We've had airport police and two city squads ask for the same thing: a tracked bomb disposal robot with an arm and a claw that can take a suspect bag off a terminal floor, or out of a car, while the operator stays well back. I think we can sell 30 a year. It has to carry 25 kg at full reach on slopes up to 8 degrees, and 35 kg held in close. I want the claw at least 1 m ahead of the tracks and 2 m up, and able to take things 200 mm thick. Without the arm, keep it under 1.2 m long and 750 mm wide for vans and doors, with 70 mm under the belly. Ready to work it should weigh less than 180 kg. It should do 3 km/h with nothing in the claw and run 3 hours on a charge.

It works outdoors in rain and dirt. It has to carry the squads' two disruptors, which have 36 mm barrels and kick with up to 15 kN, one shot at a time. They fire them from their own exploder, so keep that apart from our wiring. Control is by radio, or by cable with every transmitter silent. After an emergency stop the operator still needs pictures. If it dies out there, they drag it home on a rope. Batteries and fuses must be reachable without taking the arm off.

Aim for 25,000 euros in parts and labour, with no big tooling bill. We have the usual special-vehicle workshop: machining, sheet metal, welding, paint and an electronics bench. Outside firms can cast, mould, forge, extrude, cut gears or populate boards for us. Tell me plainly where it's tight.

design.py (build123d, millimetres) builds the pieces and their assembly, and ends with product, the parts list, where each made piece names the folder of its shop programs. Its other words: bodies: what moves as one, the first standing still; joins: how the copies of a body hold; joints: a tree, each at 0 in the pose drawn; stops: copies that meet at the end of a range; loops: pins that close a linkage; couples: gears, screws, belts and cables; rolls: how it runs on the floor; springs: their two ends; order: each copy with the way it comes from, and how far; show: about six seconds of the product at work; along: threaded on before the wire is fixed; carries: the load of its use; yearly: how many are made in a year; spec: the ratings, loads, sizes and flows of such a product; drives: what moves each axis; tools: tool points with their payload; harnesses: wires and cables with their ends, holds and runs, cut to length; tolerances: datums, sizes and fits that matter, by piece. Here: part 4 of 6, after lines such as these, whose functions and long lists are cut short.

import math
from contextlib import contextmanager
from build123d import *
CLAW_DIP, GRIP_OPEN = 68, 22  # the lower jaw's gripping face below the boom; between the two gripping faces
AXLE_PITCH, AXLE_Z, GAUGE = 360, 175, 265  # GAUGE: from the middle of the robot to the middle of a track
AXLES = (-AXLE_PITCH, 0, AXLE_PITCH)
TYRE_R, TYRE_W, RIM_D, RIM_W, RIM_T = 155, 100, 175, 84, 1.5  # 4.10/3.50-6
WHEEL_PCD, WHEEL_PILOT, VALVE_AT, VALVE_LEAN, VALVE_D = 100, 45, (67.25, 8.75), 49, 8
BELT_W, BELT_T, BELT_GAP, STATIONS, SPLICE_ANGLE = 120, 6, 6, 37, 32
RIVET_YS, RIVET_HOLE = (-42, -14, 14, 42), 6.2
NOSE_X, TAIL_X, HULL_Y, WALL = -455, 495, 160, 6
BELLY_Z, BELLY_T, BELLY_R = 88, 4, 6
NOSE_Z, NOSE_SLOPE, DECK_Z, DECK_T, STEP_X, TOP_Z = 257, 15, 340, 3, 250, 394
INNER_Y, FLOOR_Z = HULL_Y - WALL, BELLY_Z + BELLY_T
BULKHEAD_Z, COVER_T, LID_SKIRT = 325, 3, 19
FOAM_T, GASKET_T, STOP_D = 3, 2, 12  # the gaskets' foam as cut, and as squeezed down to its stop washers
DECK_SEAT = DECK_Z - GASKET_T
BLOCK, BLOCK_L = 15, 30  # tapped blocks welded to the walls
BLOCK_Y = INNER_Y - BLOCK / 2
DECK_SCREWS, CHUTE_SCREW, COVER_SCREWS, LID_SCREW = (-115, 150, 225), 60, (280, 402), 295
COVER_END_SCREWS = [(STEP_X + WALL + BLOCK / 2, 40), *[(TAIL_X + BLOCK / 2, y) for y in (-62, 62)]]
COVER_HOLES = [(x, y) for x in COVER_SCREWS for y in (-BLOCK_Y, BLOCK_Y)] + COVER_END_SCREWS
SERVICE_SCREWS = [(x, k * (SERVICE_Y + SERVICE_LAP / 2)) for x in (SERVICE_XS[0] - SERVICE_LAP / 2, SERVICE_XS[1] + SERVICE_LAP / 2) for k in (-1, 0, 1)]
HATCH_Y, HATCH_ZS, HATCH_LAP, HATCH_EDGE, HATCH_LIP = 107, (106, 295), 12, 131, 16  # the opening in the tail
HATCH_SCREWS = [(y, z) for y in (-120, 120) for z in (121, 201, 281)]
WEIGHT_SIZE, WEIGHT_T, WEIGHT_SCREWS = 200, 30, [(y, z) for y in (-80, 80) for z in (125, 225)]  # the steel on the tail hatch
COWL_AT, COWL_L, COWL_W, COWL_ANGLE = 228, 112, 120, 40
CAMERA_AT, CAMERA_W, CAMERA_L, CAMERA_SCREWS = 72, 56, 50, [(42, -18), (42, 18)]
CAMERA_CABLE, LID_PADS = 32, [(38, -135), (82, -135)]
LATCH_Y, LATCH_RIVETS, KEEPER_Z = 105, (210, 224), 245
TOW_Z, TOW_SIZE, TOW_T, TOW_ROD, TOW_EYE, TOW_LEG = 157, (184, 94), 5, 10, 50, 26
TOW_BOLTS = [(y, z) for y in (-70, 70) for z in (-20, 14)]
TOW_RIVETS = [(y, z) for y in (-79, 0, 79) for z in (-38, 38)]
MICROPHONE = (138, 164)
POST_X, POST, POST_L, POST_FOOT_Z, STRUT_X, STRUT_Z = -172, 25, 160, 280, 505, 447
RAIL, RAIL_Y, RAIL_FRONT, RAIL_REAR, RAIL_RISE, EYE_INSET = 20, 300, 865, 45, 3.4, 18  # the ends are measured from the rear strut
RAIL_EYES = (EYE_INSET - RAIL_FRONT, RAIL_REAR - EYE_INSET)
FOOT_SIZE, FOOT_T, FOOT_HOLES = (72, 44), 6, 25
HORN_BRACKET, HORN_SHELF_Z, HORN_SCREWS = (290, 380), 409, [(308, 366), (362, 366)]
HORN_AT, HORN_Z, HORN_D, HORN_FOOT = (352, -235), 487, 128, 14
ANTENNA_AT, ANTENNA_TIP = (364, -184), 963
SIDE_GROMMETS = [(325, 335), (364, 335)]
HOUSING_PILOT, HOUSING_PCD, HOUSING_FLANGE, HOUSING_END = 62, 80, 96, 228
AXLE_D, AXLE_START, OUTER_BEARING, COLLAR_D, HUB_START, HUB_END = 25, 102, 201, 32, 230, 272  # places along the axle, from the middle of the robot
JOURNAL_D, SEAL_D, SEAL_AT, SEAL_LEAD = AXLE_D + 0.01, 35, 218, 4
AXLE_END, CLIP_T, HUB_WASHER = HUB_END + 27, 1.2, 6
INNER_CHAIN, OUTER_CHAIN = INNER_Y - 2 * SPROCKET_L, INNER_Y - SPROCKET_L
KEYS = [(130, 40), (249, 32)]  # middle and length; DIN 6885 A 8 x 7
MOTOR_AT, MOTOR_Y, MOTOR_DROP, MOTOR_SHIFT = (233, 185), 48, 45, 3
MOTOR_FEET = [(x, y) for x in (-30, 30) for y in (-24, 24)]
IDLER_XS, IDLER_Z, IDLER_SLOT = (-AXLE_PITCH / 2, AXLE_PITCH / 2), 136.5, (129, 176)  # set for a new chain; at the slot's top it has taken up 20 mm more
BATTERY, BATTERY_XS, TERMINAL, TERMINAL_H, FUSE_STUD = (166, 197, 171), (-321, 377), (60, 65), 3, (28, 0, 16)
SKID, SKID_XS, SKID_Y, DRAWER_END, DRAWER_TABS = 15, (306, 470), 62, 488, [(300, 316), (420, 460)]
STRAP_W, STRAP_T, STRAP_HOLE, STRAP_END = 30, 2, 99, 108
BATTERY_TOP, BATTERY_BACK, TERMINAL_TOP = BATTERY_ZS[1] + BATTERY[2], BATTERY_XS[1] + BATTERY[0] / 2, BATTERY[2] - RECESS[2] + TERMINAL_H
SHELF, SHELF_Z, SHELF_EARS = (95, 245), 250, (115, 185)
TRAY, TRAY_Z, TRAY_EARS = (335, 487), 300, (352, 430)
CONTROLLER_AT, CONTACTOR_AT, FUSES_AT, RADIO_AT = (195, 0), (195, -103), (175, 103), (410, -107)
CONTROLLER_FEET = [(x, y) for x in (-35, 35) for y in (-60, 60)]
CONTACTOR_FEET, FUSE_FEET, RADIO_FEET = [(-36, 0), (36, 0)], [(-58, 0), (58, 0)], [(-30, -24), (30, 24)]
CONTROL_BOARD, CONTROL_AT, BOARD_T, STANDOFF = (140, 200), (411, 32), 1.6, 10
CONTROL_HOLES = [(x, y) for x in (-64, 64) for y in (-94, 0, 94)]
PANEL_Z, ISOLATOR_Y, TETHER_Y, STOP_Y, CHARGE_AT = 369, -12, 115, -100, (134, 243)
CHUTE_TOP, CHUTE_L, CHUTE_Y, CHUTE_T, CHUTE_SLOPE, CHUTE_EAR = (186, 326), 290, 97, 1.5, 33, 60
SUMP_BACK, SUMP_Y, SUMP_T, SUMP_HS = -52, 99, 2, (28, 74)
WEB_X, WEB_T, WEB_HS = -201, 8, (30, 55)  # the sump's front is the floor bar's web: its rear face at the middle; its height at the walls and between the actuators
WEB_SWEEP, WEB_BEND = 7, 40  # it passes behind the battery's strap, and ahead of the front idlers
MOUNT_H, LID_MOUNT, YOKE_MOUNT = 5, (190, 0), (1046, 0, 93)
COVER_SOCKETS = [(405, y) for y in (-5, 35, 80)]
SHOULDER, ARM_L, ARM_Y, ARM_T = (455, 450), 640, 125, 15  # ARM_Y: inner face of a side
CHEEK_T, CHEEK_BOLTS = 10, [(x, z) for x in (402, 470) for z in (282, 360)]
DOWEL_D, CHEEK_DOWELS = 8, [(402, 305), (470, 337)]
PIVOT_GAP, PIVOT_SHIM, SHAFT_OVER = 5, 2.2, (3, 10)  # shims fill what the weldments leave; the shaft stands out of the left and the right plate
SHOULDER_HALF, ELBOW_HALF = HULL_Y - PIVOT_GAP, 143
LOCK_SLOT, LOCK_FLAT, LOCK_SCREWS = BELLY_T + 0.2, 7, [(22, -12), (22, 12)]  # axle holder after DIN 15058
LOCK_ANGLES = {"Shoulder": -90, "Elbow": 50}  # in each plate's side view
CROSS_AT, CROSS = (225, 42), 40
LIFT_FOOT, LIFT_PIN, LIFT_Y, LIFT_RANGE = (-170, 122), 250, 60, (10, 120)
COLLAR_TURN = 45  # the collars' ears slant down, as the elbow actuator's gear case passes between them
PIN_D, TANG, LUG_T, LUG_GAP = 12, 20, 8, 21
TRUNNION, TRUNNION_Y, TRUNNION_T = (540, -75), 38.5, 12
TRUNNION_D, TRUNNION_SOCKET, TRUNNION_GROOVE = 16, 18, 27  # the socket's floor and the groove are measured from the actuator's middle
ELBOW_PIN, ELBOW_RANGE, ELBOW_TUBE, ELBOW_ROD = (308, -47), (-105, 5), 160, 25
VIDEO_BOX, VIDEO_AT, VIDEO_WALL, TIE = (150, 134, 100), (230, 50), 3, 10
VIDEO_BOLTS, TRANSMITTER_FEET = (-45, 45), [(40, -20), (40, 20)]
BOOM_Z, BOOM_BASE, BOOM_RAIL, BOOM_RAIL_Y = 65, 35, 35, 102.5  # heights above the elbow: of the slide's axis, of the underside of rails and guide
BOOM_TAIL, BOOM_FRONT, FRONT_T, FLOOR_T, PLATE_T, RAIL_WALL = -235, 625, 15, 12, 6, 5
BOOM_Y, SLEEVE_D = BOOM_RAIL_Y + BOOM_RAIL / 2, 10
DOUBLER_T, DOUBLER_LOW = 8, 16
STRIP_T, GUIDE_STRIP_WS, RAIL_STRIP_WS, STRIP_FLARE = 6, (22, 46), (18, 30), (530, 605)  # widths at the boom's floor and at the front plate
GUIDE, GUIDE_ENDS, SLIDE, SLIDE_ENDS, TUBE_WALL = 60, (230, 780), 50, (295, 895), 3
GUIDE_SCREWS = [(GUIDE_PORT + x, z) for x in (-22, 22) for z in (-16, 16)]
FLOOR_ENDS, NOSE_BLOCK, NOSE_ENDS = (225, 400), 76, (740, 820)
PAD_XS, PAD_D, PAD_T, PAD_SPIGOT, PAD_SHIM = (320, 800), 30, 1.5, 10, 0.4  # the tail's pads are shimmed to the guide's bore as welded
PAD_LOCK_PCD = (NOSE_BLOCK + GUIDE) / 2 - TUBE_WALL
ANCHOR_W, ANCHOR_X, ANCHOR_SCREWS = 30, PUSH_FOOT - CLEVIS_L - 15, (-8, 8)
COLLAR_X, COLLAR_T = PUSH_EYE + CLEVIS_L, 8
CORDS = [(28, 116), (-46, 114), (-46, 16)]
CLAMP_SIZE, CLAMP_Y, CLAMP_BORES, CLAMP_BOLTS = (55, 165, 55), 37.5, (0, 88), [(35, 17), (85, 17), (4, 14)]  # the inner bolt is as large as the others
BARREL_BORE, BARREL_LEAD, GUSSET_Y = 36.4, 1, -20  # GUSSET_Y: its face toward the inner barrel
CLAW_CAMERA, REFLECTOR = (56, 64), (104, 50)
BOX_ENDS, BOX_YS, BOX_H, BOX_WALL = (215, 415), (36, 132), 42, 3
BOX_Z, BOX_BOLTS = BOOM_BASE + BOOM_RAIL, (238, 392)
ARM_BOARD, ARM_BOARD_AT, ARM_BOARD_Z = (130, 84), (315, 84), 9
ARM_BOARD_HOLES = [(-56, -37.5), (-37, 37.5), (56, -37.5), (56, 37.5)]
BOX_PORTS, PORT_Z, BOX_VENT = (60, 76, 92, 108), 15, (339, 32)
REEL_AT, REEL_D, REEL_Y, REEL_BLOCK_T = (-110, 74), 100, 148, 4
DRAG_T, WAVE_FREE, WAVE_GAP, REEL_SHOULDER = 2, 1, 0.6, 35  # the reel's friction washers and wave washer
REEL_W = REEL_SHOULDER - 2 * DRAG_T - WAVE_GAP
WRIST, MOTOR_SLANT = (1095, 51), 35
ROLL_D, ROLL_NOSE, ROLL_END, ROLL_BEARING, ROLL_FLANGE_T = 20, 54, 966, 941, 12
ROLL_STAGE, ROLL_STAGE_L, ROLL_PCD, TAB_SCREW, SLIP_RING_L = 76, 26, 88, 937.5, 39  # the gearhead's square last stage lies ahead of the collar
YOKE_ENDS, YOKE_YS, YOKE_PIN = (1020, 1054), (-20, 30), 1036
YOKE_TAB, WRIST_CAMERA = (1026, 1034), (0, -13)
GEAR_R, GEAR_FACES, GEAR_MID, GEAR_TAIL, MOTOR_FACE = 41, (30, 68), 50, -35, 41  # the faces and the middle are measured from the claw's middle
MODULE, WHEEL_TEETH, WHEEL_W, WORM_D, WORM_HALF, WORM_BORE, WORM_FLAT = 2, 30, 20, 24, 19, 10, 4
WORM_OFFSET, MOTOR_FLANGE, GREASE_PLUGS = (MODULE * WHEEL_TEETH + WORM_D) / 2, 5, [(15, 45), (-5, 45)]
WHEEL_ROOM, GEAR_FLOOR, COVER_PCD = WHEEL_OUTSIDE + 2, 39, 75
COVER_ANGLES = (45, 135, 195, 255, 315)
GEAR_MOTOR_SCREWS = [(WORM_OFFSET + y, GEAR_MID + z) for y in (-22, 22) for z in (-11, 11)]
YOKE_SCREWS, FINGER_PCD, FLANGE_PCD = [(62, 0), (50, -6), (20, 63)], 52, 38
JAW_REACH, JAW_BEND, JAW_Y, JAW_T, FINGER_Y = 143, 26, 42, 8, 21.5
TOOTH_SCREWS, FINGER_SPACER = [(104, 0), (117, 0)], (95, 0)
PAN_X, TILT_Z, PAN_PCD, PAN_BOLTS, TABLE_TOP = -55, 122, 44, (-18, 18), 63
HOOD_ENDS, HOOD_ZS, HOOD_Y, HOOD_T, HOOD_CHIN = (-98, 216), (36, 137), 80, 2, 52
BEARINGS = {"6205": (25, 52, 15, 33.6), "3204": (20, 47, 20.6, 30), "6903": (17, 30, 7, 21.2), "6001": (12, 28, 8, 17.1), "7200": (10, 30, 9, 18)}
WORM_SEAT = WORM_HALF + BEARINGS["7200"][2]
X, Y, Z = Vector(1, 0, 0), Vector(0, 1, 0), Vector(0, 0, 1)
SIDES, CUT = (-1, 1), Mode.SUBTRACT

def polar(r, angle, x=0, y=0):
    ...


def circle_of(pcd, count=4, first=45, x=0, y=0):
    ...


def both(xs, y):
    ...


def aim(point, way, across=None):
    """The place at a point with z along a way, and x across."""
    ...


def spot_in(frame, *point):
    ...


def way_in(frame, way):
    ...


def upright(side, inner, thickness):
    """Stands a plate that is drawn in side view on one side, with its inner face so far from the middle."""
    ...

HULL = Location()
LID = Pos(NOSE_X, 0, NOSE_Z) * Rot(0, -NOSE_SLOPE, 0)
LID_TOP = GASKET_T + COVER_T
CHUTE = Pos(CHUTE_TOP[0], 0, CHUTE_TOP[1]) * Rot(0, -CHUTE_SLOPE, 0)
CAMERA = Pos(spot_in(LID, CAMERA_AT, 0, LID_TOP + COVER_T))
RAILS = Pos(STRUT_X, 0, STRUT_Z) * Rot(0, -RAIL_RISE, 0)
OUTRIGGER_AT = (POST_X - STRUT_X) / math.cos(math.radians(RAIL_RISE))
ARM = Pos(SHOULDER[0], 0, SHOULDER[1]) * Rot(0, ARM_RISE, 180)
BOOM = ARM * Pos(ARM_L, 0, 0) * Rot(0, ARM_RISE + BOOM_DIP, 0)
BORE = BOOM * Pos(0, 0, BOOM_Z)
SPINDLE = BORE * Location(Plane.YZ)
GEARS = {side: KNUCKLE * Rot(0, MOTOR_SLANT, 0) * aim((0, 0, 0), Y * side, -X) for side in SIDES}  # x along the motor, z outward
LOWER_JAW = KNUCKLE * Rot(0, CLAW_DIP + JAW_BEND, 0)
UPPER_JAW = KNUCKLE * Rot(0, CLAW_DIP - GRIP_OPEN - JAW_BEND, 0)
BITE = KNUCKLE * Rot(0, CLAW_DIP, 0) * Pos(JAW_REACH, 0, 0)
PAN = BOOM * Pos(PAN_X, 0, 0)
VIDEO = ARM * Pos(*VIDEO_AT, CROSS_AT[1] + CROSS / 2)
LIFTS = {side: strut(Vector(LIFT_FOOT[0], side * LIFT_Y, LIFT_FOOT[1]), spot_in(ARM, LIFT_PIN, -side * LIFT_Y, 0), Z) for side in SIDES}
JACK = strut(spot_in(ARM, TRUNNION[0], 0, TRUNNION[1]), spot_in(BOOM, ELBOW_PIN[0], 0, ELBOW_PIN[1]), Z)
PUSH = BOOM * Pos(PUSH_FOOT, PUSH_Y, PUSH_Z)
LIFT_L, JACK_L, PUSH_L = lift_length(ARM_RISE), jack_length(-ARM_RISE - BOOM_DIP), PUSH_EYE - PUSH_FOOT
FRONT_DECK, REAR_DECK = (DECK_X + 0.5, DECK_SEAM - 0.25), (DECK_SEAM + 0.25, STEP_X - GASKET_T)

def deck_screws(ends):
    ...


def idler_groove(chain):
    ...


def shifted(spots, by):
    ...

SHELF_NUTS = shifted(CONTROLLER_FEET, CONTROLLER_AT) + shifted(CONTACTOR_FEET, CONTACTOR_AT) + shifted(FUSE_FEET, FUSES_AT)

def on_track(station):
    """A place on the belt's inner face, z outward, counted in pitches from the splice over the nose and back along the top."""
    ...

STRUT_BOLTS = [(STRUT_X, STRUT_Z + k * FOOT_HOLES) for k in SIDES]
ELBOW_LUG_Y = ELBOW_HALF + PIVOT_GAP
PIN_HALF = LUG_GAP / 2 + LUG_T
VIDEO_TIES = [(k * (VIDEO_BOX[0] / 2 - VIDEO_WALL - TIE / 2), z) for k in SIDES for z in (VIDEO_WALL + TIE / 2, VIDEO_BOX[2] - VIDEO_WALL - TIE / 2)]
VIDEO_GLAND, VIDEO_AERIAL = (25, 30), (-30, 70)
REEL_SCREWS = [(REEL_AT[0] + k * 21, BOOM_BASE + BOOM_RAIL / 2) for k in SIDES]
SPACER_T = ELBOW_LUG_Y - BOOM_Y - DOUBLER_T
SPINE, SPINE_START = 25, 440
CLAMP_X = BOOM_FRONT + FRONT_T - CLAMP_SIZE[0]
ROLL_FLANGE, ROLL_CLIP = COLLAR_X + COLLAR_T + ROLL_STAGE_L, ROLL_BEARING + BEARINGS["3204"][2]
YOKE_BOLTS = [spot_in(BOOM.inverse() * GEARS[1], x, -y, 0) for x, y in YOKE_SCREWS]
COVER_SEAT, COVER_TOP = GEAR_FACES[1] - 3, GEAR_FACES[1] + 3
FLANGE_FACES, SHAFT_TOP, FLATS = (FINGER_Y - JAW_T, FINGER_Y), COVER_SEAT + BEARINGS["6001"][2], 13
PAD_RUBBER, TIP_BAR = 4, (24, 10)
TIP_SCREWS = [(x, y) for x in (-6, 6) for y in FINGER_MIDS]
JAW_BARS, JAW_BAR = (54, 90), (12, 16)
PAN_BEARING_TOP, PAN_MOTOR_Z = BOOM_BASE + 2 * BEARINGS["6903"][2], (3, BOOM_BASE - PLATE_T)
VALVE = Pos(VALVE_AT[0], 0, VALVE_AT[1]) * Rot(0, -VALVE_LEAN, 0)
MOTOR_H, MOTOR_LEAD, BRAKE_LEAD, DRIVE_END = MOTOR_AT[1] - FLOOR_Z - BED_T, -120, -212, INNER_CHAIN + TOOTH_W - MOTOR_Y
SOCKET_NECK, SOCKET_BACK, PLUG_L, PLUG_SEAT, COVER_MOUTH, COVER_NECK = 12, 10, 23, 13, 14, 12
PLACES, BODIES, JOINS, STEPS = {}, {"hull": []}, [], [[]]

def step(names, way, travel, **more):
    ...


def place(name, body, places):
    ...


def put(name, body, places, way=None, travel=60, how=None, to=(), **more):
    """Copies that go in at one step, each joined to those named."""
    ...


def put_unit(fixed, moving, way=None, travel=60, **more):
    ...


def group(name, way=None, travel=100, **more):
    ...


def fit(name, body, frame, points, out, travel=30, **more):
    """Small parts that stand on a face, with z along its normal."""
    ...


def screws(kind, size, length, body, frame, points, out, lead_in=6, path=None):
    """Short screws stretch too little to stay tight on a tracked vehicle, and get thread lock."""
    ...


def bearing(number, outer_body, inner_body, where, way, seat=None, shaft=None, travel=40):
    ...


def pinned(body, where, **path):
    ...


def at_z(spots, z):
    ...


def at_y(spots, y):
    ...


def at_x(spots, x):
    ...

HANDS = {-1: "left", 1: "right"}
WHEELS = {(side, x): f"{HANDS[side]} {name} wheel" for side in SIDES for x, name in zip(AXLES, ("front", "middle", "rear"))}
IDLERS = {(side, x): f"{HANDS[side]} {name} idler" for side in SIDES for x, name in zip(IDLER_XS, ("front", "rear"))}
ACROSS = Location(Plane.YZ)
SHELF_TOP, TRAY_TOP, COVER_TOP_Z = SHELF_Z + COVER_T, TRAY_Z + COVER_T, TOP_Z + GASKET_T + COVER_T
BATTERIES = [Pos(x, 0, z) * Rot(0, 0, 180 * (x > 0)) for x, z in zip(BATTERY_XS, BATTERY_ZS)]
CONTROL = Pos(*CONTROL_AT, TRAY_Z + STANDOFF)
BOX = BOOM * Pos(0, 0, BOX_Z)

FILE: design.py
def weld_hull():
    belly = put("Belly", "hull", HULL)
    fit("Clinch nut M6", "hull", HULL, at_x(HATCH_SCREWS, TAIL_X - BELLY_T), -X, how="press", to=belly)
    bar = put("Floor bar", "hull", Pos(LIFT_FOOT[0], 0, FLOOR_Z), Z, 320, "weld", belly)
    # TIG fillets: 6 mm to the bar and on both sides to the walls; 4 mm to the belly, left out for 40 mm at the battery's strap
    web = put("Sump front", "hull", Pos(WEB_X, 0, FLOOR_Z) * Rot(0, 0, -WEB_SWEEP) * aim((0, 0, 0), -X, Z), Z, 320, "weld", belly + bar)
    put("Floor lug", "hull", [Pos(LIFT_FOOT[0], side * LIFT_Y, LIFT_FOOT[1]) * upright(k, LUG_GAP / 2, LUG_T) for side in SIDES for k in SIDES], Z, 320, "weld", bar)
    put("Sump wall", "hull", aim((SUMP_BACK, 0, FLOOR_Z), -X, Z), Z, 320, "weld", belly + bar + web)
    bed = put("Motor bed", "hull", Pos(0, 0, FLOOR_Z), Z, 320, "weld", belly)
    put("Battery runner", "hull", Pos(0, 0, FLOOR_Z), Z, 320, "weld", belly)
    put("Battery skid", "hull", [Pos(0, side * SKID_Y, FLOOR_Z + SKID / 2) for side in SIDES], Z, 320, "weld", belly)
    walls = []
    for side in SIDES:
        with group(f"{HANDS[side]} wall", Y * side):
            wall = put(f"{HANDS[side].title()} hull side", "hull", upright(side, INNER_Y, WALL), how="weld", to=belly + bar + web + bed)
            levels = [(DECK_SCREWS, DECK_SEAT), ([CHUTE_SCREW], DECK_SEAT - CHUTE_T), (COVER_SCREWS, TOP_Z), (SHELF_EARS, SHELF_Z), (TRAY_EARS, TRAY_Z)]
            put("Screw block", "hull", [Pos(x, side * BLOCK_Y, z) for xs, z in levels for x in xs] + [LID * Pos(LID_SCREW, side * BLOCK_Y, 0)], -Y * side, 40, "weld", wall)
        walls += wall
    bulkhead = put("Bulkhead", "hull", Pos(STEP_X, 0, 0) * ACROSS, Z, 100, "weld", walls)
    for spots, wall in ((COVER_END_SCREWS[:1], bulkhead), (COVER_END_SCREWS[1:], belly)):
        put("Screw block", "hull", [aim(point, Z, Y) for point in at_z(spots, TOP_Z)], Z, 40, "weld", wall)


def axle_frame(side, x):
    return aim((x, 0, AXLE_Z), Y * side, Z)


def fit_axle(side, x):
    """Housing, bearings, axle and seal are pressed together on the bench; the inner bearing goes on with a drift that bears on both its rings."""
    out, wheel, frame = Y * side, WHEELS[side, x], axle_frame(side, x)
    with group(f"{wheel} housing", out):
        housing = put("Axle housing", "hull", frame)
        with group(f"{wheel} axle", out, 140):
            axle = put("Axle", wheel, frame)
            bearing("6205", "hull", wheel, frame * Pos(0, 0, OUTER_BEARING), -out, housing, axle, 130)
        bearing("6205", "hull", wheel, frame * Pos(0, 0, INNER_Y), -out, housing, axle, 80)
        put("Axle seal", "hull", frame * Pos(0, 0, SEAL_AT), out, 90, "press", housing)
    screws("Sunk screw", 6, 16, "hull", frame, at_z(circle_of(HOUSING_PCD), INNER_Y), -Z, 2 * BLOCK)
    put("Sprocket key", wheel, frame * Pos(0, 0, KEYS[0][0]), path=[[0, 0, 10], list(out * -30), [0, 0, 240]])
    put("Axle spacer" if x < 0 else "Axle sprocket", wheel, frame * Pos(0, 0, OUTER_CHAIN), -out, 70)
    put("Drive sprocket" if x > 0 else "Axle sprocket", wheel, frame * Pos(0, 0, INNER_CHAIN), -out, 50)
    put("Axle circlip", wheel, frame * Pos(0, 0, INNER_CHAIN - 0.25 - CLIP_T), -out, 20)


def fit_idler(side, x):
    out, idler = Y * side, IDLERS[side, x]
    post, chain = ("Front idler post", INNER_CHAIN) if x < 0 else ("Rear idler post", OUTER_CHAIN)
    frame = aim((x, 0, IDLER_Z), out, Z)
    with group(idler, path=[[0, 0, 34], list(out * -45), [0, 0, 260]]):
        put(post, "hull", frame)
        put_unit(("Idler race", "hull", frame * Pos(0, 0, chain)), ("Idler sprocket", idler, frame * Pos(0, 0, chain)), -out, 30)
        put("Pin clip", "hull", frame * Pos(0, 0, idler_groove(chain) + 0.05), -Z, 50)
    fit("Slot cover", "hull", frame, [(0, 0, HULL_Y)], Z)
    fit("Lock nut M12", "hull", frame, [(0, 0, HULL_Y + COVER_T)], Z)


def fit_drive(side):
    out, motor = Y * side, f"{HANDS[side]} drive"
    for x in AXLES:
        fit_axle(side, x)
    for x in IDLER_XS:
        fit_idler(side, x)
    shaft = aim((MOTOR_AT[0], side * MOTOR_Y, MOTOR_AT[1]), out, Z)
    with group(motor, path=[[0, 0, 76], [-120, 0, 0], [0, 0, 260]]):
        put_unit(("Drive gearmotor", "hull", Pos(shaft.position)), ("Drive shaft", motor, shaft))
        put("Motor sprocket", motor, shaft * aim((0, 0, DRIVE_END), -Z), out)
        put("Shaft keeper", motor, shaft * Pos(0, 0, DRIVE_END), out)
        screws("Button screw", 8, 16, motor, shaft, [(0, 0, DRIVE_END + BELLY_T)], Z)
    feet = shifted(MOTOR_FEET, (MOTOR_AT[0], side * MOTOR_Y))
    fit("Washer M8", "hull", HULL, at_z(feet, BELLY_Z), -Z)
    screws("Button screw", 8, 30, "hull", HULL, at_z(feet, BELLY_Z - 1.6), -Z)
    for x, chain in zip(IDLER_XS[::-1], (OUTER_CHAIN, INNER_CHAIN)):
        put("Axle chain", "hull", aim((x, side * chain, AXLE_Z), out, -X * side), in_place="wound")
    put("Motor chain", "hull", aim((MOTOR_AT[0], side * INNER_CHAIN, MOTOR_AT[1]), out, Vector(AXLE_PITCH - MOTOR_AT[0], 0, AXLE_Z - MOTOR_AT[1])), in_place="wound")


def fit_hull_fittings():
    tow = aim((NOSE_X, 0, TOW_Z), -X, -Y)
    with group("tow plate", -X):
        plate = put("Tow plate", "hull", tow)
        put("Tow eye", "hull", tow * Pos(0, 0, 1), -X, 40, "weld", plate)
    screws("Hex bolt", 8, 20, "hull", tow, at_z(TOW_BOLTS, TOW_T), Z)
    fit("Lock nut M8", "hull", tow, at_z(TOW_BOLTS, -BELLY_T), -Z, 16)
    fit("Tow rivet", "hull", tow, at_z(TOW_RIVETS, TOW_T), Z)
    fit("Microphone", "hull", HULL, at_x([MICROPHONE], NOSE_X), -X)
    fit("Panel nut M12", "hull", HULL, at_x([MICROPHONE], NOSE_X + BELLY_T), X, 16)
    for side in SIDES:
        out, cheek = Y * side, HULL_Y + CHEEK_T
        plate = put("Shoulder cheek", "hull", upright(side, HULL_Y, CHEEK_T), out, 160)
        fit("Washer M10", "hull", HULL, at_y(CHEEK_BOLTS, side * cheek), out)
        screws("Hex bolt", 10, 35, "hull", HULL, at_y(CHEEK_BOLTS, side * (cheek + 2)), out)
        fit("Lock nut M10", "hull", HULL, at_y(CHEEK_BOLTS, side * INNER_Y), -out)
        # The cheeks are bolted up with the shoulder's shaft through both, then reamed with the walls for their dowels
        fit("Cheek dowel", "hull", HULL, at_y(CHEEK_DOWELS, side * INNER_Y), out, how="press", to=plate + [f"{HANDS[side].title()} hull side-1"])
    put("Edge trim", "hull", Pos(TAIL_X, 0, HATCH_ZS[1]), -X, 30, "glue", ["Belly-1"])
    fit("Charge socket", "hull", HULL, at_x([CHARGE_AT], TAIL_X), X)
    put("Panel nut M22", "hull", aim((TAIL_X - BELLY_T, *CHARGE_AT), -X), path=[[-25, 0, 0], [0, -80, 0], [0, 0, 220]])


def fit_rail(side):
    out, cheek, post = Y * side, HULL_Y + CHEEK_T, HULL_Y + FOOT_T + POST / 2
    with group(f"{HANDS[side]} rail", out, 200):
        rail = put("Side rail", "hull", RAILS * Pos(0, side * RAIL_Y, 0))
        front = put("Rail outrigger", "hull", RAILS * aim((OUTRIGGER_AT, side * (post + POST / 2), 0), Z, out), -out, 40, "weld", rail)
        rear = put("Rail strut", "hull", RAILS * aim((0, side * (cheek + FOOT_T), 0), Z, out), -out, 40, "weld", rail)
        foot = POST_FOOT_Z - POST / 2 - 3
        upstand = put("Rail post", "hull", aim((POST_X, side * post, foot), X, Z), -out, 40, "weld", front)
        put("Rail foot", "hull", aim((POST_X, side * HULL_Y, POST_FOOT_Z), out), -out, 40, "weld", upstand)
        put("Rail foot", "hull", aim((STRUT_X, side * cheek, STRUT_Z), out, Z), -out, 40, "weld", rear)
        fit("Post plug", "hull", HULL, [(POST_X, side * post, foot + POST_L)], Z, how="press", to=upstand)
        for end, way in ((-RAIL_FRONT, -X), (RAIL_REAR, X)):
            fit("Rail plug", "hull", RAILS, [(end, side * RAIL_Y, 0)], way, how="press", to=rail)
        fit("Eye bolt", "hull", RAILS, [(x, side * RAIL_Y, RAIL / 2) for x in RAIL_EYES], Z, 40)
        fit("Lock nut M5", "hull", RAILS, [(x, side * RAIL_Y, -RAIL / 2) for x in RAIL_EYES], -Z)
    feet = [(POST_X + k * FOOT_HOLES, POST_FOOT_Z) for k in SIDES]
    screws("Button screw", 6, 20, "hull", HULL, at_y(feet, side * (HULL_Y + FOOT_T)), out)
    fit("Lock nut M6", "hull", HULL, at_y(feet, side * INNER_Y), -out)
    screws("Button screw", 6, 16, "hull", HULL, at_y(STRUT_BOLTS, side * (cheek + FOOT_T)), out)


def fit_horn():
    put("Hull grommet", "hull", [aim(point, -Y) for point in at_y(SIDE_GROMMETS, -INNER_Y)], -Y, 20)
    with group("horn bracket", Z, 150):
        put("Horn bracket", "hull", HULL)
        put("Horn", "hull", Pos(*HORN_AT, HORN_SHELF_Z), Z)
        feet = shifted(both([0], HORN_FOOT), HORN_AT)
        screws("Button screw", 5, 16, "hull", HULL, at_z(feet, HORN_SHELF_Z - BELLY_T), -Z)
        put("Lock nut M5", "hull", [Pos(point) for point in at_z(feet, HORN_SHELF_Z + 3)], path=[[0, 0, 12], [80, 0, 0]])
        fit("Whip antenna", "hull", HULL, [(*ANTENNA_AT, HORN_SHELF_Z)], Z, 160)
        fit("Panel nut M12", "hull", HULL, [(*ANTENNA_AT, HORN_SHELF_Z - BELLY_T)], -Z)
    screws("Button screw", 6, 20, "hull", HULL, at_y(HORN_SCREWS, -HULL_Y - BELLY_T), -Y)
    fit("Lock nut M6", "hull", HULL, at_y(HORN_SCREWS, -INNER_Y), Y)


WALL_MOUNTS = {-1: {"link": [(-100, 266), (60, 266), (240, 266)], "lift": [(40, 288), (140, 288)], "signal": [(-90, 310), (100, 310)]},
               1: {"link": [(-100, 266), (20, 266)], "lift": [(40, 288), (200, 288)], "signal": [(-330, 245), (-90, 310), (180, 310)], "charge": [(350, 258)]}}
SHELF_MOUNTS = both([170], 36)


def fuse_battery(frame):
    post = frame * Pos(*TERMINAL, TERMINAL_TOP) * Rot(0, 0, 90)
    put("Terminal fuse", "hull", post, Z, 150)
    fit("Terminal bolt", "hull", post, [(0, 0, 3)], Z)


def fit_front_battery():
    frame, feet = BATTERIES[0], [(side * STRAP_HOLE, 0) for side in SIDES]
    put("Battery tray", "hull", frame * Pos(0, 0, -STRAP_T), Z, 320)
    put("Battery", "hull", frame, Z, 320)
    with group("strap", Z, 320):
        strap = put("Battery strap", "hull", frame)
        fit("Clinch nut M6", "hull", frame, at_z(feet, STRAP_T), Z, how="press", to=strap)
        put("Battery pad", "hull", frame * Pos(0, 0, BATTERY[2]), Y, 40, "glue", strap)
    screws("Button screw", 6, 16, "hull", frame, at_z(feet, -STRAP_T - BELLY_T), -Z)
    fuse_battery(frame)


def fit_rear_battery():
    tail = Pos(TAIL_X, 0, 0) * ACROSS
    with group("rear battery", X, 220):
        put("Battery drawer", "hull", Pos(0, 0, FLOOR_Z + SKID))
        put("Battery", "hull", BATTERIES[1], Z, 80)
        fuse_battery(BATTERIES[1])
    with group("tail hatch", X):
        hatch = put("Tail hatch", "hull", tail)
        clamp = put("Battery clamp", "hull", HULL, -X, 30, "weld", hatch)
        put("Battery pad", "hull", aim((BATTERY_BACK - 18, 0, BATTERY_TOP), Z, Y), -Z, 30, "glue", clamp)
        put("Battery pad", "hull", aim((BATTERY_BACK, 0, BATTERY_TOP - 18), X, Y), -X, 50, "glue", clamp)
        put("Hatch gasket", "hull", tail, -X, 90, "glue", hatch)
        fit("Gasket stop", "hull", tail, at_z(HATCH_SCREWS, GASKET_T), -Z, how="glue", to=hatch)
        put("Tail weight", "hull", tail, X)  # on a film of liquid gasket, which isn't drawn
        screws("Button screw", 8, 16, "hull", tail, at_z(WEIGHT_SCREWS, GASKET_T), -Z)
    screws("Button screw", 6, 16, "hull", tail, at_z(HATCH_SCREWS, LID_TOP), Z)


def fit_hull_inside():
    with group("power shelf", Z, 200):
        shelf = put("Power shelf", "hull", Pos(0, 0, SHELF_Z))
        fit("Clinch nut M4", "hull", HULL, at_z(SHELF_NUTS, SHELF_Z), -Z, how="press", to=shelf)
        fit("Tie mount", "hull", HULL, at_z(SHELF_MOUNTS, SHELF_Z), -Z, how="glue", to=shelf)
        for name, at, feet in (("Traction controller", CONTROLLER_AT, CONTROLLER_FEET), ("Contactor", CONTACTOR_AT, CONTACTOR_FEET), ("Fuse block", FUSES_AT, FUSE_FEET)):
            put(name, "hull", Pos(*at, SHELF_TOP), Z)
            screws("Button screw", 4, 10, "hull", HULL, at_z(shifted(feet, at), SHELF_TOP + 4), Z)
    screws("Button screw", 6, 16, "hull", HULL, at_z(both(SHELF_EARS, BLOCK_Y), SHELF_TOP), Z)
    for side, rows in WALL_MOUNTS.items():
        fit("Tie mount", "hull", HULL, at_y(sum(rows.values(), []), side * INNER_Y), -Y * side, 20, how="glue", to=[f"{HANDS[side].title()} hull side-1"])


def fit_lifts():
    """The chute goes in once the hull is wired."""
    put("Splash chute", "hull", CHUTE, Z, 240)
    for side, frame in LIFTS.items():
        lift = f"{HANDS[side]} lift"
        step(place("Shoulder actuator", lift, frame) + place("Actuator collar", lift, frame * Rot(COLLAR_TURN, 0, 0)) + place("Shoulder actuator rod", f"{lift} rod", frame * Pos(LIFT_L, 0, 0)), Z, 320)
        pinned("hull", aim(frame.position, Y * side, -Z), path=[[0, -side * LIFT_Y, 0], [0, 0, 320]])


def fit_electronics():
    with group("electronics tray", Z, 200):
        tray = put("Electronics tray", "hull", Pos(0, 0, TRAY_Z))
        fit("Clinch nut M4", "hull", HULL, at_z(shifted(RADIO_FEET, RADIO_AT), TRAY_Z), -Z, how="press", to=tray)
        fit("Tray standoff", "hull", CONTROL, at_z(CONTROL_HOLES, -STANDOFF), Z, how="press", to=tray)
        put("Radio modem", "hull", Pos(*RADIO_AT, TRAY_TOP), Z)
        screws("Button screw", 4, 10, "hull", HULL, at_z(shifted(RADIO_FEET, RADIO_AT), TRAY_TOP + 4), Z)
        put("Control board", "hull", CONTROL, Z)
        screws("Button screw", 3, 8, "hull", CONTROL, at_z(CONTROL_HOLES, BOARD_T), Z)
    screws("Button screw", 6, 16, "hull", HULL, at_z(both(TRAY_EARS, BLOCK_Y), TRAY_TOP), Z)
    put("Isolator", "hull", aim((STEP_X + WALL, ISOLATOR_Y, PANEL_Z), -X), X, 45)
    fit("Panel nut M22", "hull", HULL, [(STEP_X, ISOLATOR_Y, PANEL_Z)], -X, 45)
    fit("Tether socket", "hull", HULL, [(STEP_X, TETHER_Y, PANEL_Z)], -X)
    fit("Panel nut M22", "hull", HULL, [(STEP_X + WALL, TETHER_Y, PANEL_Z)], X)
    fit("Stop button", "hull", HULL, [(TAIL_X, STOP_Y, PANEL_Z)], X, 50)
    fit("Panel nut M22", "hull", HULL, [(TAIL_X - BELLY_T, STOP_Y, PANEL_Z)], -X, 40)


def seal_deck(name, panel, ends):
    put(name, "hull", Pos(0, 0, DECK_SEAT), -Z, 20, "glue", panel)
    fit("Gasket stop", "hull", HULL, at_z(deck_screws(ends), DECK_Z), -Z, how="glue", to=panel)


def close_hull():
    put("Deck gasket", "hull", Pos(STEP_X, 0, 0) * ACROSS, -X, 50, "glue", ["Bulkhead-1"])
    with group("deck", path=[[0, 0, 4], [-110, 0, 0], [0, 0, 200]]):
        deck = put("Deck", "hull", Pos(0, 0, DECK_Z))
        put("Deck ledge", "hull", HULL, -Z, 20, "weld", deck)
        seal_deck("Deck seal", deck, FRONT_DECK)
    screws("Button screw", 6, 16, "hull", HULL, at_z(deck_screws(FRONT_DECK), DECK_Z + DECK_T), Z)
    with group("rear cover", Z, 150):
        cover = put("Rear cover", "hull", Pos(0, 0, TOP_Z + GASKET_T))
        fit("Clinch nut M4", "hull", HULL, at_z(SERVICE_SCREWS, TOP_Z + GASKET_T), -Z, how="press", to=cover)
        put("Cover gasket", "hull", Pos(0, 0, TOP_Z), -Z, 20, "glue", cover)
        fit("Gasket stop", "hull", HULL, at_z(COVER_HOLES, TOP_Z + GASKET_T), -Z, how="glue", to=cover)
        for name, size, spots in (("Video socket", 12, COVER_SOCKETS[:1]), ("Arm socket", 16, COVER_SOCKETS[1:])):
            fit(name, "hull", HULL, at_z(spots, COVER_TOP_Z), Z)
            fit(f"Panel nut M{size}", "hull", HULL, at_z(spots, TOP_Z + GASKET_T), -Z)
    screws("Button screw", 6, 16, "hull", HULL, at_z(COVER_HOLES, COVER_TOP_Z), Z)


def close_service_openings():
    with group("fuse panel", path=[[0, 0, 8.4], [-45, 0, 0], [0, 0, 61], [90, 0, 0], [0, 500, 0]]):
        seal_deck("Panel seal", put("Fuse panel", "hull", Pos(0, 0, DECK_Z)), REAR_DECK)
    screws("Button screw", 6, 16, "hull", HULL, at_z(deck_screws(REAR_DECK), DECK_Z + DECK_T), Z)
    top = Pos(0, 0, COVER_TOP_Z)
    with group("service lid", path=[[0, 0, 8], [-10, 0, 0], [0, 500, 0]]):
        lid = put("Service lid", "hull", top)
        put("Service gasket", "hull", top, -Z, 20, "glue", lid)
        fit("Small gasket stop", "hull", top, at_z(SERVICE_SCREWS, GASKET_T), -Z, how="glue", to=lid)
    screws("Button screw", 4, 12, "hull", top, at_z(SERVICE_SCREWS, LID_TOP), Z, path=[[0, 0, 15], [-10, 0, 0], [0, 500, 0]])


def close_nose():
    up = way_in(LID, Z)
    with group("nose lid", Z, 100):
        lid = put("Nose lid", "hull", LID)
        roof = LID * Pos(COWL_AT, 0, LID_TOP) * Rot(0, -COWL_ANGLE, 0) * Pos(0, 0, 2 * HOOD_T + 1)
        cowl = put("Vent cowl", "hull", roof, up, 40, "weld", lid)
        put("Cowl plate", "hull", roof, up, 40, "weld", cowl)
        skirt = spot_in(LID, -1 - COVER_T, 0, 0).X
        put("Latch keeper", "hull", [aim((skirt, side * LATCH_Y, KEEPER_Z), -X, -Y) for side in SIDES], -X, 20, "weld", lid)
        put("Lid gasket", "hull", LID, -Z, 40, "glue", lid)
        fit("Gasket stop", "hull", LID, at_z(both([LID_SCREW], BLOCK_Y), GASKET_T), -Z, how="glue", to=lid)
        fit("Tie mount", "hull", LID, [(*LID_MOUNT, GASKET_T)], -Z, how="glue", to=lid)
        fit("Lid pad", "hull", LID, at_z(LID_PADS, LID_TOP), Z, how="glue", to=lid)
        put("Camera foot", "hull", LID * Pos(CAMERA_AT, 0, LID_TOP), up)
        case = put("Nose camera case", "hull", CAMERA, up)
        screws("Button screw", 4, 12, "hull", LID, at_z(shifted(CAMERA_SCREWS, (CAMERA_AT, 0)), GASKET_T), -Z)
        put("Nose camera", "hull", CAMERA * Pos(0, 0, 30), -X, 40, "glue", case)
    screws("Button screw", 6, 16, "hull", LID, at_z(both([LID_SCREW], BLOCK_Y), LID_TOP), Z)
    put("Draw latch", "hull", [aim((NOSE_X, side * LATCH_Y, 0), -X, -Y) for side in SIDES], -X, 40)
    fit("Latch rivet", "hull", HULL, [(NOSE_X - 2, side * LATCH_Y, z) for side in SIDES for z in LATCH_RIVETS], -X)


def fit_track(side):
    out = Y * side
    for x in AXLES:
        wheel, frame = WHEELS[side, x], axle_frame(side, x)
        put("Hub key", wheel, frame * Pos(0, 0, KEYS[1][0]), Z, 30)
        put("Wheel hub", wheel, frame, out, 80)
        fit("Hub washer", wheel, frame, [(0, 0, HUB_END)], Z)
        fit("Lock nut M16", wheel, frame, [(0, 0, HUB_END + HUB_WASHER)], Z)
        with group(wheel, out, 120):
            rim = put("Rim", wheel, frame * Pos(0, 0, GAUGE))
            put("Tyre valve", wheel, frame * Pos(0, 0, GAUGE) * VALVE, way_in(frame * VALVE, Z), 60, "press", rim)
            put("Tyre", wheel, frame * Pos(0, 0, GAUGE), out, 110, "press", rim)  # the rim's halves close on the beads and the tube's air holds them
        screws("Hex bolt", 10, 16, wheel, frame, at_z(circle_of(WHEEL_PCD), GAUGE + RIM_T), Z)
    track = Pos(0, side * GAUGE, AXLE_Z) * Rot(0, 180 * (side > 0), 0)
    # Cleats, guides and the splice's halves go on while the belt lies flat. It is then wrapped round the soft tyres and pinned, and their air tensions it
    belt = put("Track belt", "hull", track, in_place="wound")
    put("Belt splice", "hull", track * on_track(0), out, 130, "crimp", belt)
    cleats = [track * on_track(k + 0.5) for k in range(STATIONS)]
    put("Track cleat", "hull", [at * Pos(0, 0, BELT_T - 0.5 * (abs(at.position.X) > AXLE_PITCH)) * Rot(0, 0, 90) for at in cleats], out, 130, "glue", belt)
    guides = put("Track guide", "hull", [track * on_track(k) for k in range(1, STATIONS)], out, 130)
    rivets = put("Track rivet", "hull", [track * on_track(k) * Pos(0, y, BELT_T) for k in range(1, STATIONS) for y in RIVET_YS], out, 130)
    JOINS.extend([rivet, guides[k // len(RIVET_YS)], "stake"] for k, rivet in enumerate(rivets))


def pivot(joint, body, link, inner):
    """Shims are chosen to leave 0.2 on each side."""
    frame, half = aim(link.position, Y, way_in(link, X.rotate(Axis.Y, -LOCK_ANGLES[joint]))), inner + CHEEK_T
    put("Pivot shim", body, [frame * Pos(0, 0, z) for z in (-inner, inner - PIVOT_SHIM)], way_in(frame, -X), 60)
    put(f"{joint} shaft", body, frame, Y, 2 * half + 20)
    put("Axle holder", body, frame * Pos(0, 0, half), path=[list(way_in(frame, X) * 6), [0, 30, 0]])
    screws("Button screw", 6, 12, body, frame, at_z(LOCK_SCREWS, half + BELLY_T), Z)

ARM_MOUNTS = {"elbow": (ARM, (CROSS_AT[0], -95, CROSS_AT[1] + CROSS / 2), Z), "trunk": (ARM, (CROSS_AT[0], 110, CROSS_AT[1] - CROSS / 2), -Z),
              "pan": (BOOM, (ANCHOR_X, 54, BOX_Z), Z), "head": (BOOM, (ANCHOR_X, 75, BOX_Z), Z),
              "grip": (BORE, (545, -8, GUIDE / 2 + SPINE), Z), "roll": (BORE, (535, 0, -GUIDE / 2 - STRIP_T), -Z)}


def stick_mounts(body, **faces):
    for name, copy in faces.items():
        frame, at, out = ARM_MOUNTS[name]
        fit("Tie mount", body, frame, [at], out, how="glue", to=copy)


def fit_lower_arm():
    body, left, up = "lower arm", -Y, way_in(ARM, Z)
    with group(body, up, 300):
        cross = put("Arm cross tube", body, ARM * Pos(CROSS_AT[0], 0, CROSS_AT[1]) * Rot(0, 0, 90))
        put("Lift lug", body, [ARM * Pos(LIFT_PIN, side * LIFT_Y, 0) * upright(k, LUG_GAP / 2, LUG_T) for side in SIDES for k in SIDES], -up, 40, "weld", cross)
        sides = put("Arm side", body, ARM * upright(-1, ARM_Y, ARM_T), -left, 40, "weld", cross)
        tubes = [put(name, body, ARM * aim((x, 0, 0), Y), left, 60, "weld", sides) for name, x in (("Shoulder tube", 0), ("Elbow tube", ARM_L))]
        lugs = [put("Trunnion lug", body, ARM * upright(side, TRUNNION_Y, TRUNNION_T), left, 220, "weld", tubes[1]) for side in SIDES]
        sides = sides + put("Arm side", body, ARM * upright(1, ARM_Y, ARM_T), left, 60, "weld", cross + tubes[0] + tubes[1])
        for side, plate in zip(SIDES, sides):
            put("Arm gusset", body, ARM * upright(side, ARM_Y + ARM_T, BELLY_T), left * side, 40, "weld", [plate])
        for side, lug in zip(SIDES, lugs):
            for tube, x, half in zip(tubes, (0, ARM_L), (SHOULDER_HALF, ELBOW_HALF)):
                fit("Pivot bush", body, ARM, [(x, side * half, 0)], Y * side, 40, how="press", to=tube)
            fit("Trunnion bush", body, ARM, at_y([TRUNNION], side * TRUNNION_Y), Y * side, how="press", to=lug)
        bolts, back = [(CROSS_AT[0] - VIDEO_AT[0], y) for y in VIDEO_BOLTS], -VIDEO_BOX[0] / 2
        with group("video box", up):
            box = put("Video box", body, VIDEO)
            fit("Clinch nut M6", body, VIDEO, at_z(bolts, VIDEO_WALL), Z, 10, how="press", to=box)
            for name, at in (("Small gland", VIDEO_GLAND), ("Stub antenna", VIDEO_AERIAL)):
                fit(name, body, VIDEO, at_x([at], back), -X)
                fit("Panel nut M12", body, VIDEO, at_x([at], back + VIDEO_WALL), X, 15)
            put("Video transmitter", body, VIDEO * Pos(0, 0, VIDEO_WALL), left, 130)
            screws("Button screw", 4, 10, body, VIDEO, at_z(TRANSMITTER_FEET, 0), -Z)
            with group("video box end", left, 140):
                put("Video box end", body, VIDEO * upright(1, VIDEO_BOX[1] / 2, COVER_T))
                fit("Tie post", body, VIDEO, at_y(VIDEO_TIES, 0), -Y)
                screws("Button screw", 4, 10, body, VIDEO, at_y(VIDEO_TIES, VIDEO_BOX[1] / 2 + COVER_T), Y)
        screws("Cap screw", 6, 50, body, VIDEO, at_z(bolts, -CROSS), -Z)
        stick_mounts(body, elbow=cross, trunk=cross)
    pivot("Shoulder", "hull", Pos(ARM.position), HULL_Y)
    for side, frame in LIFTS.items():
        pinned(body, aim(spot_in(frame, LIFT_L, 0, 0), Y * side, up))
    put_unit(("Elbow actuator", "elbow jack", JACK), ("Elbow actuator rod", "elbow jack rod", JACK * Pos(JACK_L, 0, 0)), way_in(JACK, X), 400)
    for side in SIDES:
        fit("Trunnion pin", "elbow jack", JACK, [(0, 0, 0)], Y * side, 42)
    fit("Set screw", "elbow jack", JACK, at_z(both([0], TRUNNION_GROOVE), -17), -Z)


def sleeves(points, out):
    """Pushed in until flush with the rail's face at the points."""
    fit("Rail sleeve", "boom", BOOM, [Vector(point) - out * (BOOM_RAIL - RAIL_WALL) for point in points], out, 60)
    return points


def fit_boom():
    body, left, up, ahead, under = "boom", -Y, way_in(BOOM, Z), way_in(BOOM, X), BOOM_BASE - FLOOR_T
    middle = BOOM_BASE + BOOM_RAIL / 2
    with group(body, up, 200):
        guide = put("Guide tube", body, BORE)
        front = put("Boom front plate", body, BOOM * Pos(BOOM_FRONT, 0, 0) * ACROSS, ahead, 170, "weld", guide)
        put("Nose block", body, BORE, ahead, 60, "weld", guide)
        floor = put("Boom floor", body, BOOM * Pos(0, 0, under), -up, 60, "weld", guide)
        put("Boom fork", body, [BOOM * Pos(ELBOW_PIN[0], 0, ELBOW_PIN[1]) * upright(side, LUG_GAP / 2, LUG_T) for side in SIDES], -up, 40, "weld", floor)
        put("Boom gusset", body, BOOM * upright(-1, -GUSSET_Y, LUG_T), -up, 60, "weld", guide + front)
        spine = put("Boom spine", body, BORE * Pos(0, -8, (GUIDE + SPINE) / 2), up, 60, "weld", guide + front)
        rails = [put(name, body, BOOM * Pos(0, side * BOOM_RAIL_Y, middle), left * side, 60, "weld", floor + front)[0] for name, side in (("Right boom rail", -1), ("Left boom rail", 1))]
        strip = put("Guide strip", body, BOOM * Pos(0, 0, BOOM_BASE - STRIP_T), -up, 60, "weld", guide + floor + front)
        put("Rail strip", body, BOOM * Pos(0, 0, BOOM_BASE - STRIP_T), -up, 60, "weld", rails[1:] + floor + front)
        put("Boom cross tube", body, BOOM * Pos(BOOM_TAIL + RAIL / 2, BOOM_RAIL - BOOM_Y, BOOM_BASE + RAIL / 2) * Rot(0, 0, 90), up, 120, "weld", rails)
        for side, rail in zip(SIDES, rails):
            doubler = put("Rail doubler", body, BOOM * upright(side, BOOM_Y, DOUBLER_T), left * side, 40, "weld", [rail])
            spacer = put("Elbow spacer", body, BOOM * upright(side, BOOM_Y + DOUBLER_T, SPACER_T), left * side, 40, "weld", doubler)
            put("Elbow lug", body, BOOM * upright(side, ELBOW_LUG_Y, CHEEK_T), left * side, 40, "weld", spacer)
        for side, rail in zip(SIDES, rails):
            fit("Boom plug", body, BOOM, [(BOOM_TAIL, side * BOOM_RAIL_Y, middle)], -X, how="press", to=[rail])
        fit("Post plug", body, BORE, [(SPINE_START, -8, (GUIDE + SPINE) / 2)], -X, how="press", to=spine)
        put("Guide cover", body, BORE * upright(1, GUIDE / 2, COVER_T), left, 120)
        screws("Button screw", 4, 6, body, BORE, at_y(GUIDE_SCREWS, GUIDE / 2 + COVER_T), Y)
        stick_mounts(body, grip=spine, roll=strip)
        fit_slide()
        with group("reel block", left):
            block = put("Reel block", body, BOOM * upright(1, BOOM_Y, REEL_BLOCK_T))
            fit("Reel post", body, BOOM, at_y([REEL_AT], BOOM_Y), Y, how="weld", to=block)
        screws("Sunk screw", 5, 10, body, BOOM, at_y(REEL_SCREWS, BOOM_Y + REEL_BLOCK_T), Y)
        put("Tool clamp", body, BOOM, -up, 100)
        fit("Washer M8", body, BOOM, at_x(CLAMP_BOLTS, BOOM_FRONT + FRONT_T), X)
        fit("Clamp bolt", body, BOOM, at_x(CLAMP_BOLTS, BOOM_FRONT + FRONT_T + 1.6), X, 41)
        screws("Cap screw", 6, 16, body, BOOM, [(CLAMP_X + CLAMP_SIZE[0] / 2, y, -CLAMP_SIZE[2]) for y in CLAMP_BORES], -Z)
    pivot("Elbow", body, BOOM, ELBOW_LUG_Y)
    pinned(body, BOOM * aim((ELBOW_PIN[0], 0, ELBOW_PIN[1]), -Y, Z))
    for name, on, y in (("Drag washer", body, -DRAG_T), ("Line reel", "reel", 0), ("Drag washer", "reel", REEL_W), ("Wave washer", body, REEL_W + DRAG_T), ("Reel screw", body, -DRAG_T)):
        fit(name, on, BOOM, at_y([REEL_AT], REEL_Y + y), Y, 55)
    with group("junction box", up):
        box = put("Junction box", body, BOX)
        posts = shifted(ARM_BOARD_HOLES, ARM_BOARD_AT)
        fit("Box standoff", body, BOX, at_z(posts, 0), Z, 50, how="press", to=box)
        for x, way in ((BOX_ENDS[0] + BOX_WALL, -X), (BOX_ENDS[1] - BOX_WALL, X)):
            fit("Box grommet", body, BOX, [(x, y, PORT_Z) for y in BOX_PORTS], way)
        fit("Breather", body, BOX, at_y([BOX_VENT], BOX_YS[1]), Y)
    screws("Button screw", 5, 45, body, BOX, [(x, BOOM_RAIL_Y, BOX_WALL) for x in BOX_BOLTS], Z)
    fit("Lock nut M5", body, BOOM, sleeves([(x, BOOM_RAIL_Y, BOOM_BASE) for x in BOX_BOLTS], -Z), -Z, 40)
    put("Arm board", body, BOX * Pos(*ARM_BOARD_AT, ARM_BOARD_Z), up, 50)
    screws("Button screw", 3, 8, body, BOX, at_z(posts, ARM_BOARD_Z + BOARD_T), Z)
    fit("Claw camera", body, BOOM, at_x([CLAW_CAMERA], BOOM_FRONT + FRONT_T), X)
    fit("Reflector", body, BOOM, at_x([REFLECTOR], BOOM_FRONT + FRONT_T), X, how="glue", to=front)
    fit("Small gland", body, BOOM, at_x(CORDS, BOOM_FRONT + FRONT_T), X)


def fit_telescope_actuator():
    """It goes in from behind once the nose's pads are set, and the pan unit after it."""
    body, up, ahead, middle = "boom", way_in(BOOM, Z), way_in(BOOM, X), BOOM_BASE + BOOM_RAIL / 2
    put_unit(("Telescope actuator", body, PUSH), ("Telescope actuator rod", "slide", PUSH * Pos(PUSH_L, 0, 0)), path=[list(ahead * -270), list(up * 200)])
    with group("push anchor", path=[list(ahead * -45), list(up * 100)]):
        anchor = put("Push anchor", body, BOOM * Pos(ANCHOR_X, 0, middle))
        put("Push lug", body, [PUSH * Pos(0, 0, z) for z in (-PIN_HALF, LUG_GAP / 2)], ahead, 30, "weld", anchor)
    for side in SIDES:
        screws("Button screw", 6, 45, body, BOOM, sleeves([(ANCHOR_X + x, side * BOOM_Y, middle) for x in ANCHOR_SCREWS], Y * side), Y * side)
    pinned(body, PUSH * aim((0, 0, 0), -Z, X))
    stick_mounts(body, pan=anchor, head=anchor)
    fit_pan_unit(up)


def fit_pan_unit(up):
    put("Pan plate", "boom", PAN * Pos(0, 0, BOOM_BASE - PLATE_T), -up, 100)
    screws("Button screw", 5, 50, "boom", BOOM, sleeves(at_z(shifted(both(PAN_BOLTS, BOOM_RAIL_Y), (PAN_X, 0)), BOX_Z), Z), Z)
    fit("Lock nut M5", "boom", PAN, at_z(both(PAN_BOLTS, BOOM_RAIL_Y), BOOM_BASE - PLATE_T), -Z)
    with group("pan bearing", up):
        housing = put("Pan housing", "boom", PAN)
        rings = [bearing("6903", "boom", "turntable", PAN * Pos(0, 0, z), -up, housing)[0] for z in (BOOM_BASE + BEARINGS["6903"][2], BOOM_BASE)]
        spindle = put("Pan spindle", "turntable", PAN, up, 60, "press", rings)
        put("Pan circlip", "turntable", PAN * Pos(0, 0, BOOM_BASE - 1.05), -up, 40)
    put_unit(("Pan gearmotor", "boom", PAN), ("Pan motor sleeve", "turntable", PAN), -up)
    screws("Cap screw", 4, 35, "boom", PAN, at_z(circle_of(PAN_PCD), PAN_MOTOR_Z[0] + 5), -Z)
    rotor = put_unit(("Pan slip ring", "boom", PAN), ("Pan slip rotor", "turntable", PAN), -up, 70)[1]
    JOINS.append([rotor, spindle[0], "press"])
    screws("Button screw", 3, 8, "boom", PAN, at_z(both([0], 19), PAN_MOTOR_Z[0] - 2), -Z)


FACES, CORD_COPIES = (-Y, Y, Z, -Z), ("Coiled cord-1", "Coiled cord-2", "Hanging cord-1")


def round_bore(x, r, way):
    return [tuple(X * x + way * r)]


def fit_slide():
    body, ahead = "slide", way_in(BOOM, X)
    with group(body, ahead, 560):
        tube = put("Slide tube", body, BORE)
        collar = put("Slide collar", body, BOOM * Pos(COLLAR_X, 0, 0) * ACROSS, ahead, 30, "weld", tube)
        put("Push lug", body, [PUSH * Pos(PUSH_L, 0, z) * Rot(0, 0, 180) for z in (-PIN_HALF, LUG_GAP / 2)], Y, 50, "weld", collar)
        for way in FACES:
            fit("Pad shim", body, BORE, round_bore(PAD_XS[0], SLIDE / 2, way), way)
            fit("Slide pad", body, BORE, round_bore(PAD_XS[0], SLIDE / 2 + PAD_SHIM, way), way, how="press", to=tube)
        motor = SPINDLE * Pos(0, 0, ROLL_FLANGE)
        put_unit(("Roll gearmotor", body, motor), ("Roll motor shaft", "wrist", motor), ahead, 350)
        with group("roll bearing", ahead):
            housing = put("Roll housing", body, SPINDLE)
            with group("roll spindle", ahead, 120):
                spindle = put("Roll spindle", "wrist", SPINDLE)
                bearing("3204", body, "wrist", SPINDLE * Pos(0, 0, ROLL_BEARING), -ahead, housing, spindle, 70)
                put("Spindle circlip", "wrist", SPINDLE * Pos(0, 0, ROLL_BEARING - CLIP_T - 0.05), -ahead, 50)
            put("Roll circlip", body, SPINDLE * Pos(0, 0, ROLL_CLIP + 0.05), ahead, 100)
            rotor = put_unit(("Roll slip ring", body, SPINDLE), ("Roll slip rotor", "wrist", SPINDLE), ahead, 130)[1]
            JOINS.append([rotor, spindle[0], "press"])
            screws("Button screw", 3, 8, body, SPINDLE, [(0, -ROLL_NOSE / 2 - 1.5, TAB_SCREW)], -Y)
        screws("Cap screw", 6, 45, body, SPINDLE, at_z(circle_of(ROLL_PCD), COLLAR_X), -Z)
        fit("Cord socket", body, BOOM, at_x(CORDS, COLLAR_X + COLLAR_T), X)
        fit("Panel nut M12", body, BOOM, at_x(CORDS, COLLAR_X), -X, 20)
    for way in FACES:
        fit("Nose pad", "boom", BORE, [(PAD_XS[1], 0, 0)], way, 20)
    for way in FACES:
        put("Set screw", "boom", BORE * aim(X * NOSE_ENDS[1] + way * PAD_LOCK_PCD / 2, X), path=[list(ahead * 14), list(way_in(BOOM, way) * 150)])
    fit_telescope_actuator()
    pinned(body, PUSH * aim((PUSH_L, 0, 0), -Z, X))


def fit_cords():
    fit("Cord plug", "slide", BOOM, at_x(CORDS, COLLAR_X - SOCKET_NECK), -X, 20)
    for copy, at in zip(CORD_COPIES, CORDS):
        put(copy.rpartition("-")[0], "boom", BOOM * Pos(BOOM_FRONT + FRONT_T, *at), in_place="threaded")


def worm_gear(name, side, body, output):
    """The gear housing of one jaw, without its shaft. Two angular contact bearings, face to face, take the worm's thrust of up to 3.3 kN."""
    frame, worm = GEARS[side], f"{name} worm"
    motor = frame * aim((0, -side * WORM_OFFSET, GEAR_MID), X)
    out, along = way_in(frame, Z), way_in(frame, X)
    housing = put(f"{name.title()} housing", body, frame)
    rings = bearing("6903", body, output, frame * Pos(0, 0, GEAR_FLOOR - BEARINGS["6903"][2]), out, housing)
    tail = bearing("7200", body, worm, motor * Pos(0, 0, -WORM_SEAT), along, housing, travel=100)
    put("Worm wheel", output, frame * Rot(0, 0, side * JAW_TURNS[output]), out)
    with group(f"{name} motor", along):
        shaft = put_unit(("Jaw gearmotor", body, motor), ("Jaw motor shaft", worm, motor))[1:]
        put("Worm shim", body, motor * Pos(0, 0, WORM_SEAT), -along, 70)
        bearing("7200", body, worm, motor * Pos(0, 0, WORM_HALF), -along, housing, shaft, 60)
        put("Worm", worm, motor, -along)
    JOINS.append([*tail, *shaft, "press"])
    screws("Cap screw", 4, 12, body, frame, [(MOTOR_FACE + MOTOR_FLANGE, -side * y, z) for y, z in GEAR_MOTOR_SCREWS], X)
    fit("Grease plug", body, frame, [(GEAR_TAIL, -side * WORM_OFFSET, GEAR_MID)], -X)
    fit("Grease plug", body, frame, [(x, -side * y, GEAR_FACES[1]) for x, y in GREASE_PLUGS], Z)
    lid = frame * Rot(0, 0, -90 * (side > 0))
    with group(f"{name} cover", out, 40):
        cover = put("Gear cover", body, lid)
        rings += bearing("6001", body, output, frame * Pos(0, 0, COVER_SEAT), -out, cover)
    screws("Button screw", 3, 8, body, lid, at_z([polar(COVER_PCD / 2, a) for a in COVER_ANGLES], COVER_TOP), Z)
    return rings


JAW_TURNS = {"lower jaw": CLAW_DIP + JAW_BEND - MOTOR_SLANT, "upper jaw": CLAW_DIP - GRIP_OPEN - JAW_BEND - MOTOR_SLANT}


def lock_jaw_shaft(body, side):
    fit("Wide washer", body, GEARS[side], [(0, 0, SHAFT_TOP)], Z)
    screws("Button screw", 5, 10, body, GEARS[side], [(0, 0, SHAFT_TOP + 1.2)], Z)


def fit_claw():
    left, lower, upper = -Y, "lower jaw", "upper jaw"
    with group("wrist", way_in(BOOM, X), 120):
        pitch_rings = worm_gear("pitch", 1, "wrist", lower)
        yoke = put("Wrist yoke", "wrist", BOOM * upright(1, 0, YOKE_YS[1]), -left)
        put("Tie mount", "wrist", BOOM * aim(YOKE_MOUNT, Z, Y), way_in(BOOM, Z), 40, "glue", yoke)
        screws("Cap screw", 6, 60, "wrist", BOOM, [(p.X, YOKE_YS[0], p.Z) for p in YOKE_BOLTS], -Y)
        put("Wrist camera", "wrist", BOOM * aim((YOKE_TAB[1], *WRIST_CAMERA), X), way_in(BOOM, X), 30)
    put("Yoke dowel", "wrist", BORE * aim((YOKE_PIN, YOKE_YS[0], 0), Y), -left, 60, "press", yoke + ["Roll spindle-1"])
    with group("claw", -left, 150):
        grip_rings = worm_gear("grip", -1, lower, upper)
        put("Right lower finger", lower, LOWER_JAW * upright(-1, GEAR_FACES[0] - JAW_T, JAW_T), left)
        screws("Sunk screw", 6, 16, lower, GEARS[-1], at_z(circle_of(FINGER_PCD), GEAR_FACES[0] - JAW_T), -Z)
        with group(upper, path=[list(left * 52), list(way_in(UPPER_JAW, X) * 120)]):
            hub = put("Jaw hub", upper, UPPER_JAW * upright(-1, FLANGE_FACES[0] - TRUNNION_T, TRUNNION_T))
            bars = put("Jaw cross bar", upper, UPPER_JAW * Pos(JAW_BARS[0], 0, 0), way_in(UPPER_JAW, X), 30, "weld", hub)
            fingers = [put("Upper finger", upper, UPPER_JAW * upright(side, JAW_Y - JAW_T, JAW_T), left * side, 30, "weld", bars)[0] for side in SIDES]
            put("Jaw cross bar", upper, UPPER_JAW * Pos(JAW_BARS[1], 0, 0), way_in(UPPER_JAW, Z), 50, "weld", fingers)
            put("Jaw tooth", upper, [UPPER_JAW * upright(side, JAW_Y - 2 * JAW_T, JAW_T) for side in SIDES], way_in(UPPER_JAW, X))
            for side in SIDES:
                screws("Button screw", 5, 16, upper, UPPER_JAW, at_y(TOOTH_SCREWS, side * JAW_Y), Y * side)
            put("Jaw shaft", upper, GEARS[-1] * Rot(0, 0, -JAW_TURNS[upper]), -left, 60, "press", grip_rings)
            fit("Washer M6", upper, UPPER_JAW, at_y(circle_of(FLANGE_PCD), TRUNNION_T - FLANGE_FACES[0]), Y)
            screws("Cap screw", 6, 20, upper, UPPER_JAW, at_y(circle_of(FLANGE_PCD), TRUNNION_T - FLANGE_FACES[0] + 1.6), Y)
        lock_jaw_shaft(upper, -1)
        with group("left finger", left):
            put("Left lower finger", lower, LOWER_JAW * upright(1, FINGER_Y, JAW_T))
            put("Jaw shaft", lower, GEARS[1] * Rot(0, 0, JAW_TURNS[lower]), -left, 60, "press", pitch_rings)
            screws("Sunk screw", 6, 16, lower, LOWER_JAW, at_y(circle_of(FLANGE_PCD), FINGER_Y + JAW_T), Y)
            fit("Finger spacer", lower, LOWER_JAW, at_y([FINGER_SPACER], FINGER_Y), -Y)
            screws("Sunk screw", 6, 16, lower, LOWER_JAW, at_y([FINGER_SPACER], FINGER_Y + JAW_T), Y)
        screws("Sunk screw", 6, 16, lower, LOWER_JAW, at_y([FINGER_SPACER], -GEAR_FACES[0]), -Y)
        bar = put("Jaw tip bar", lower, BITE * Pos(0, 0, -PAD_RUBBER - TIP_BAR[1]), way_in(BITE, X))
        screws("Sunk screw", 4, 16, lower, BITE, at_z(TIP_SCREWS, -PAD_RUBBER), Z)
        put("Jaw pad", lower, BITE * aim((0, 0, -PAD_RUBBER), Z, Y), way_in(BITE, X), 40, "glue", bar)
    lock_jaw_shaft(lower, 1)
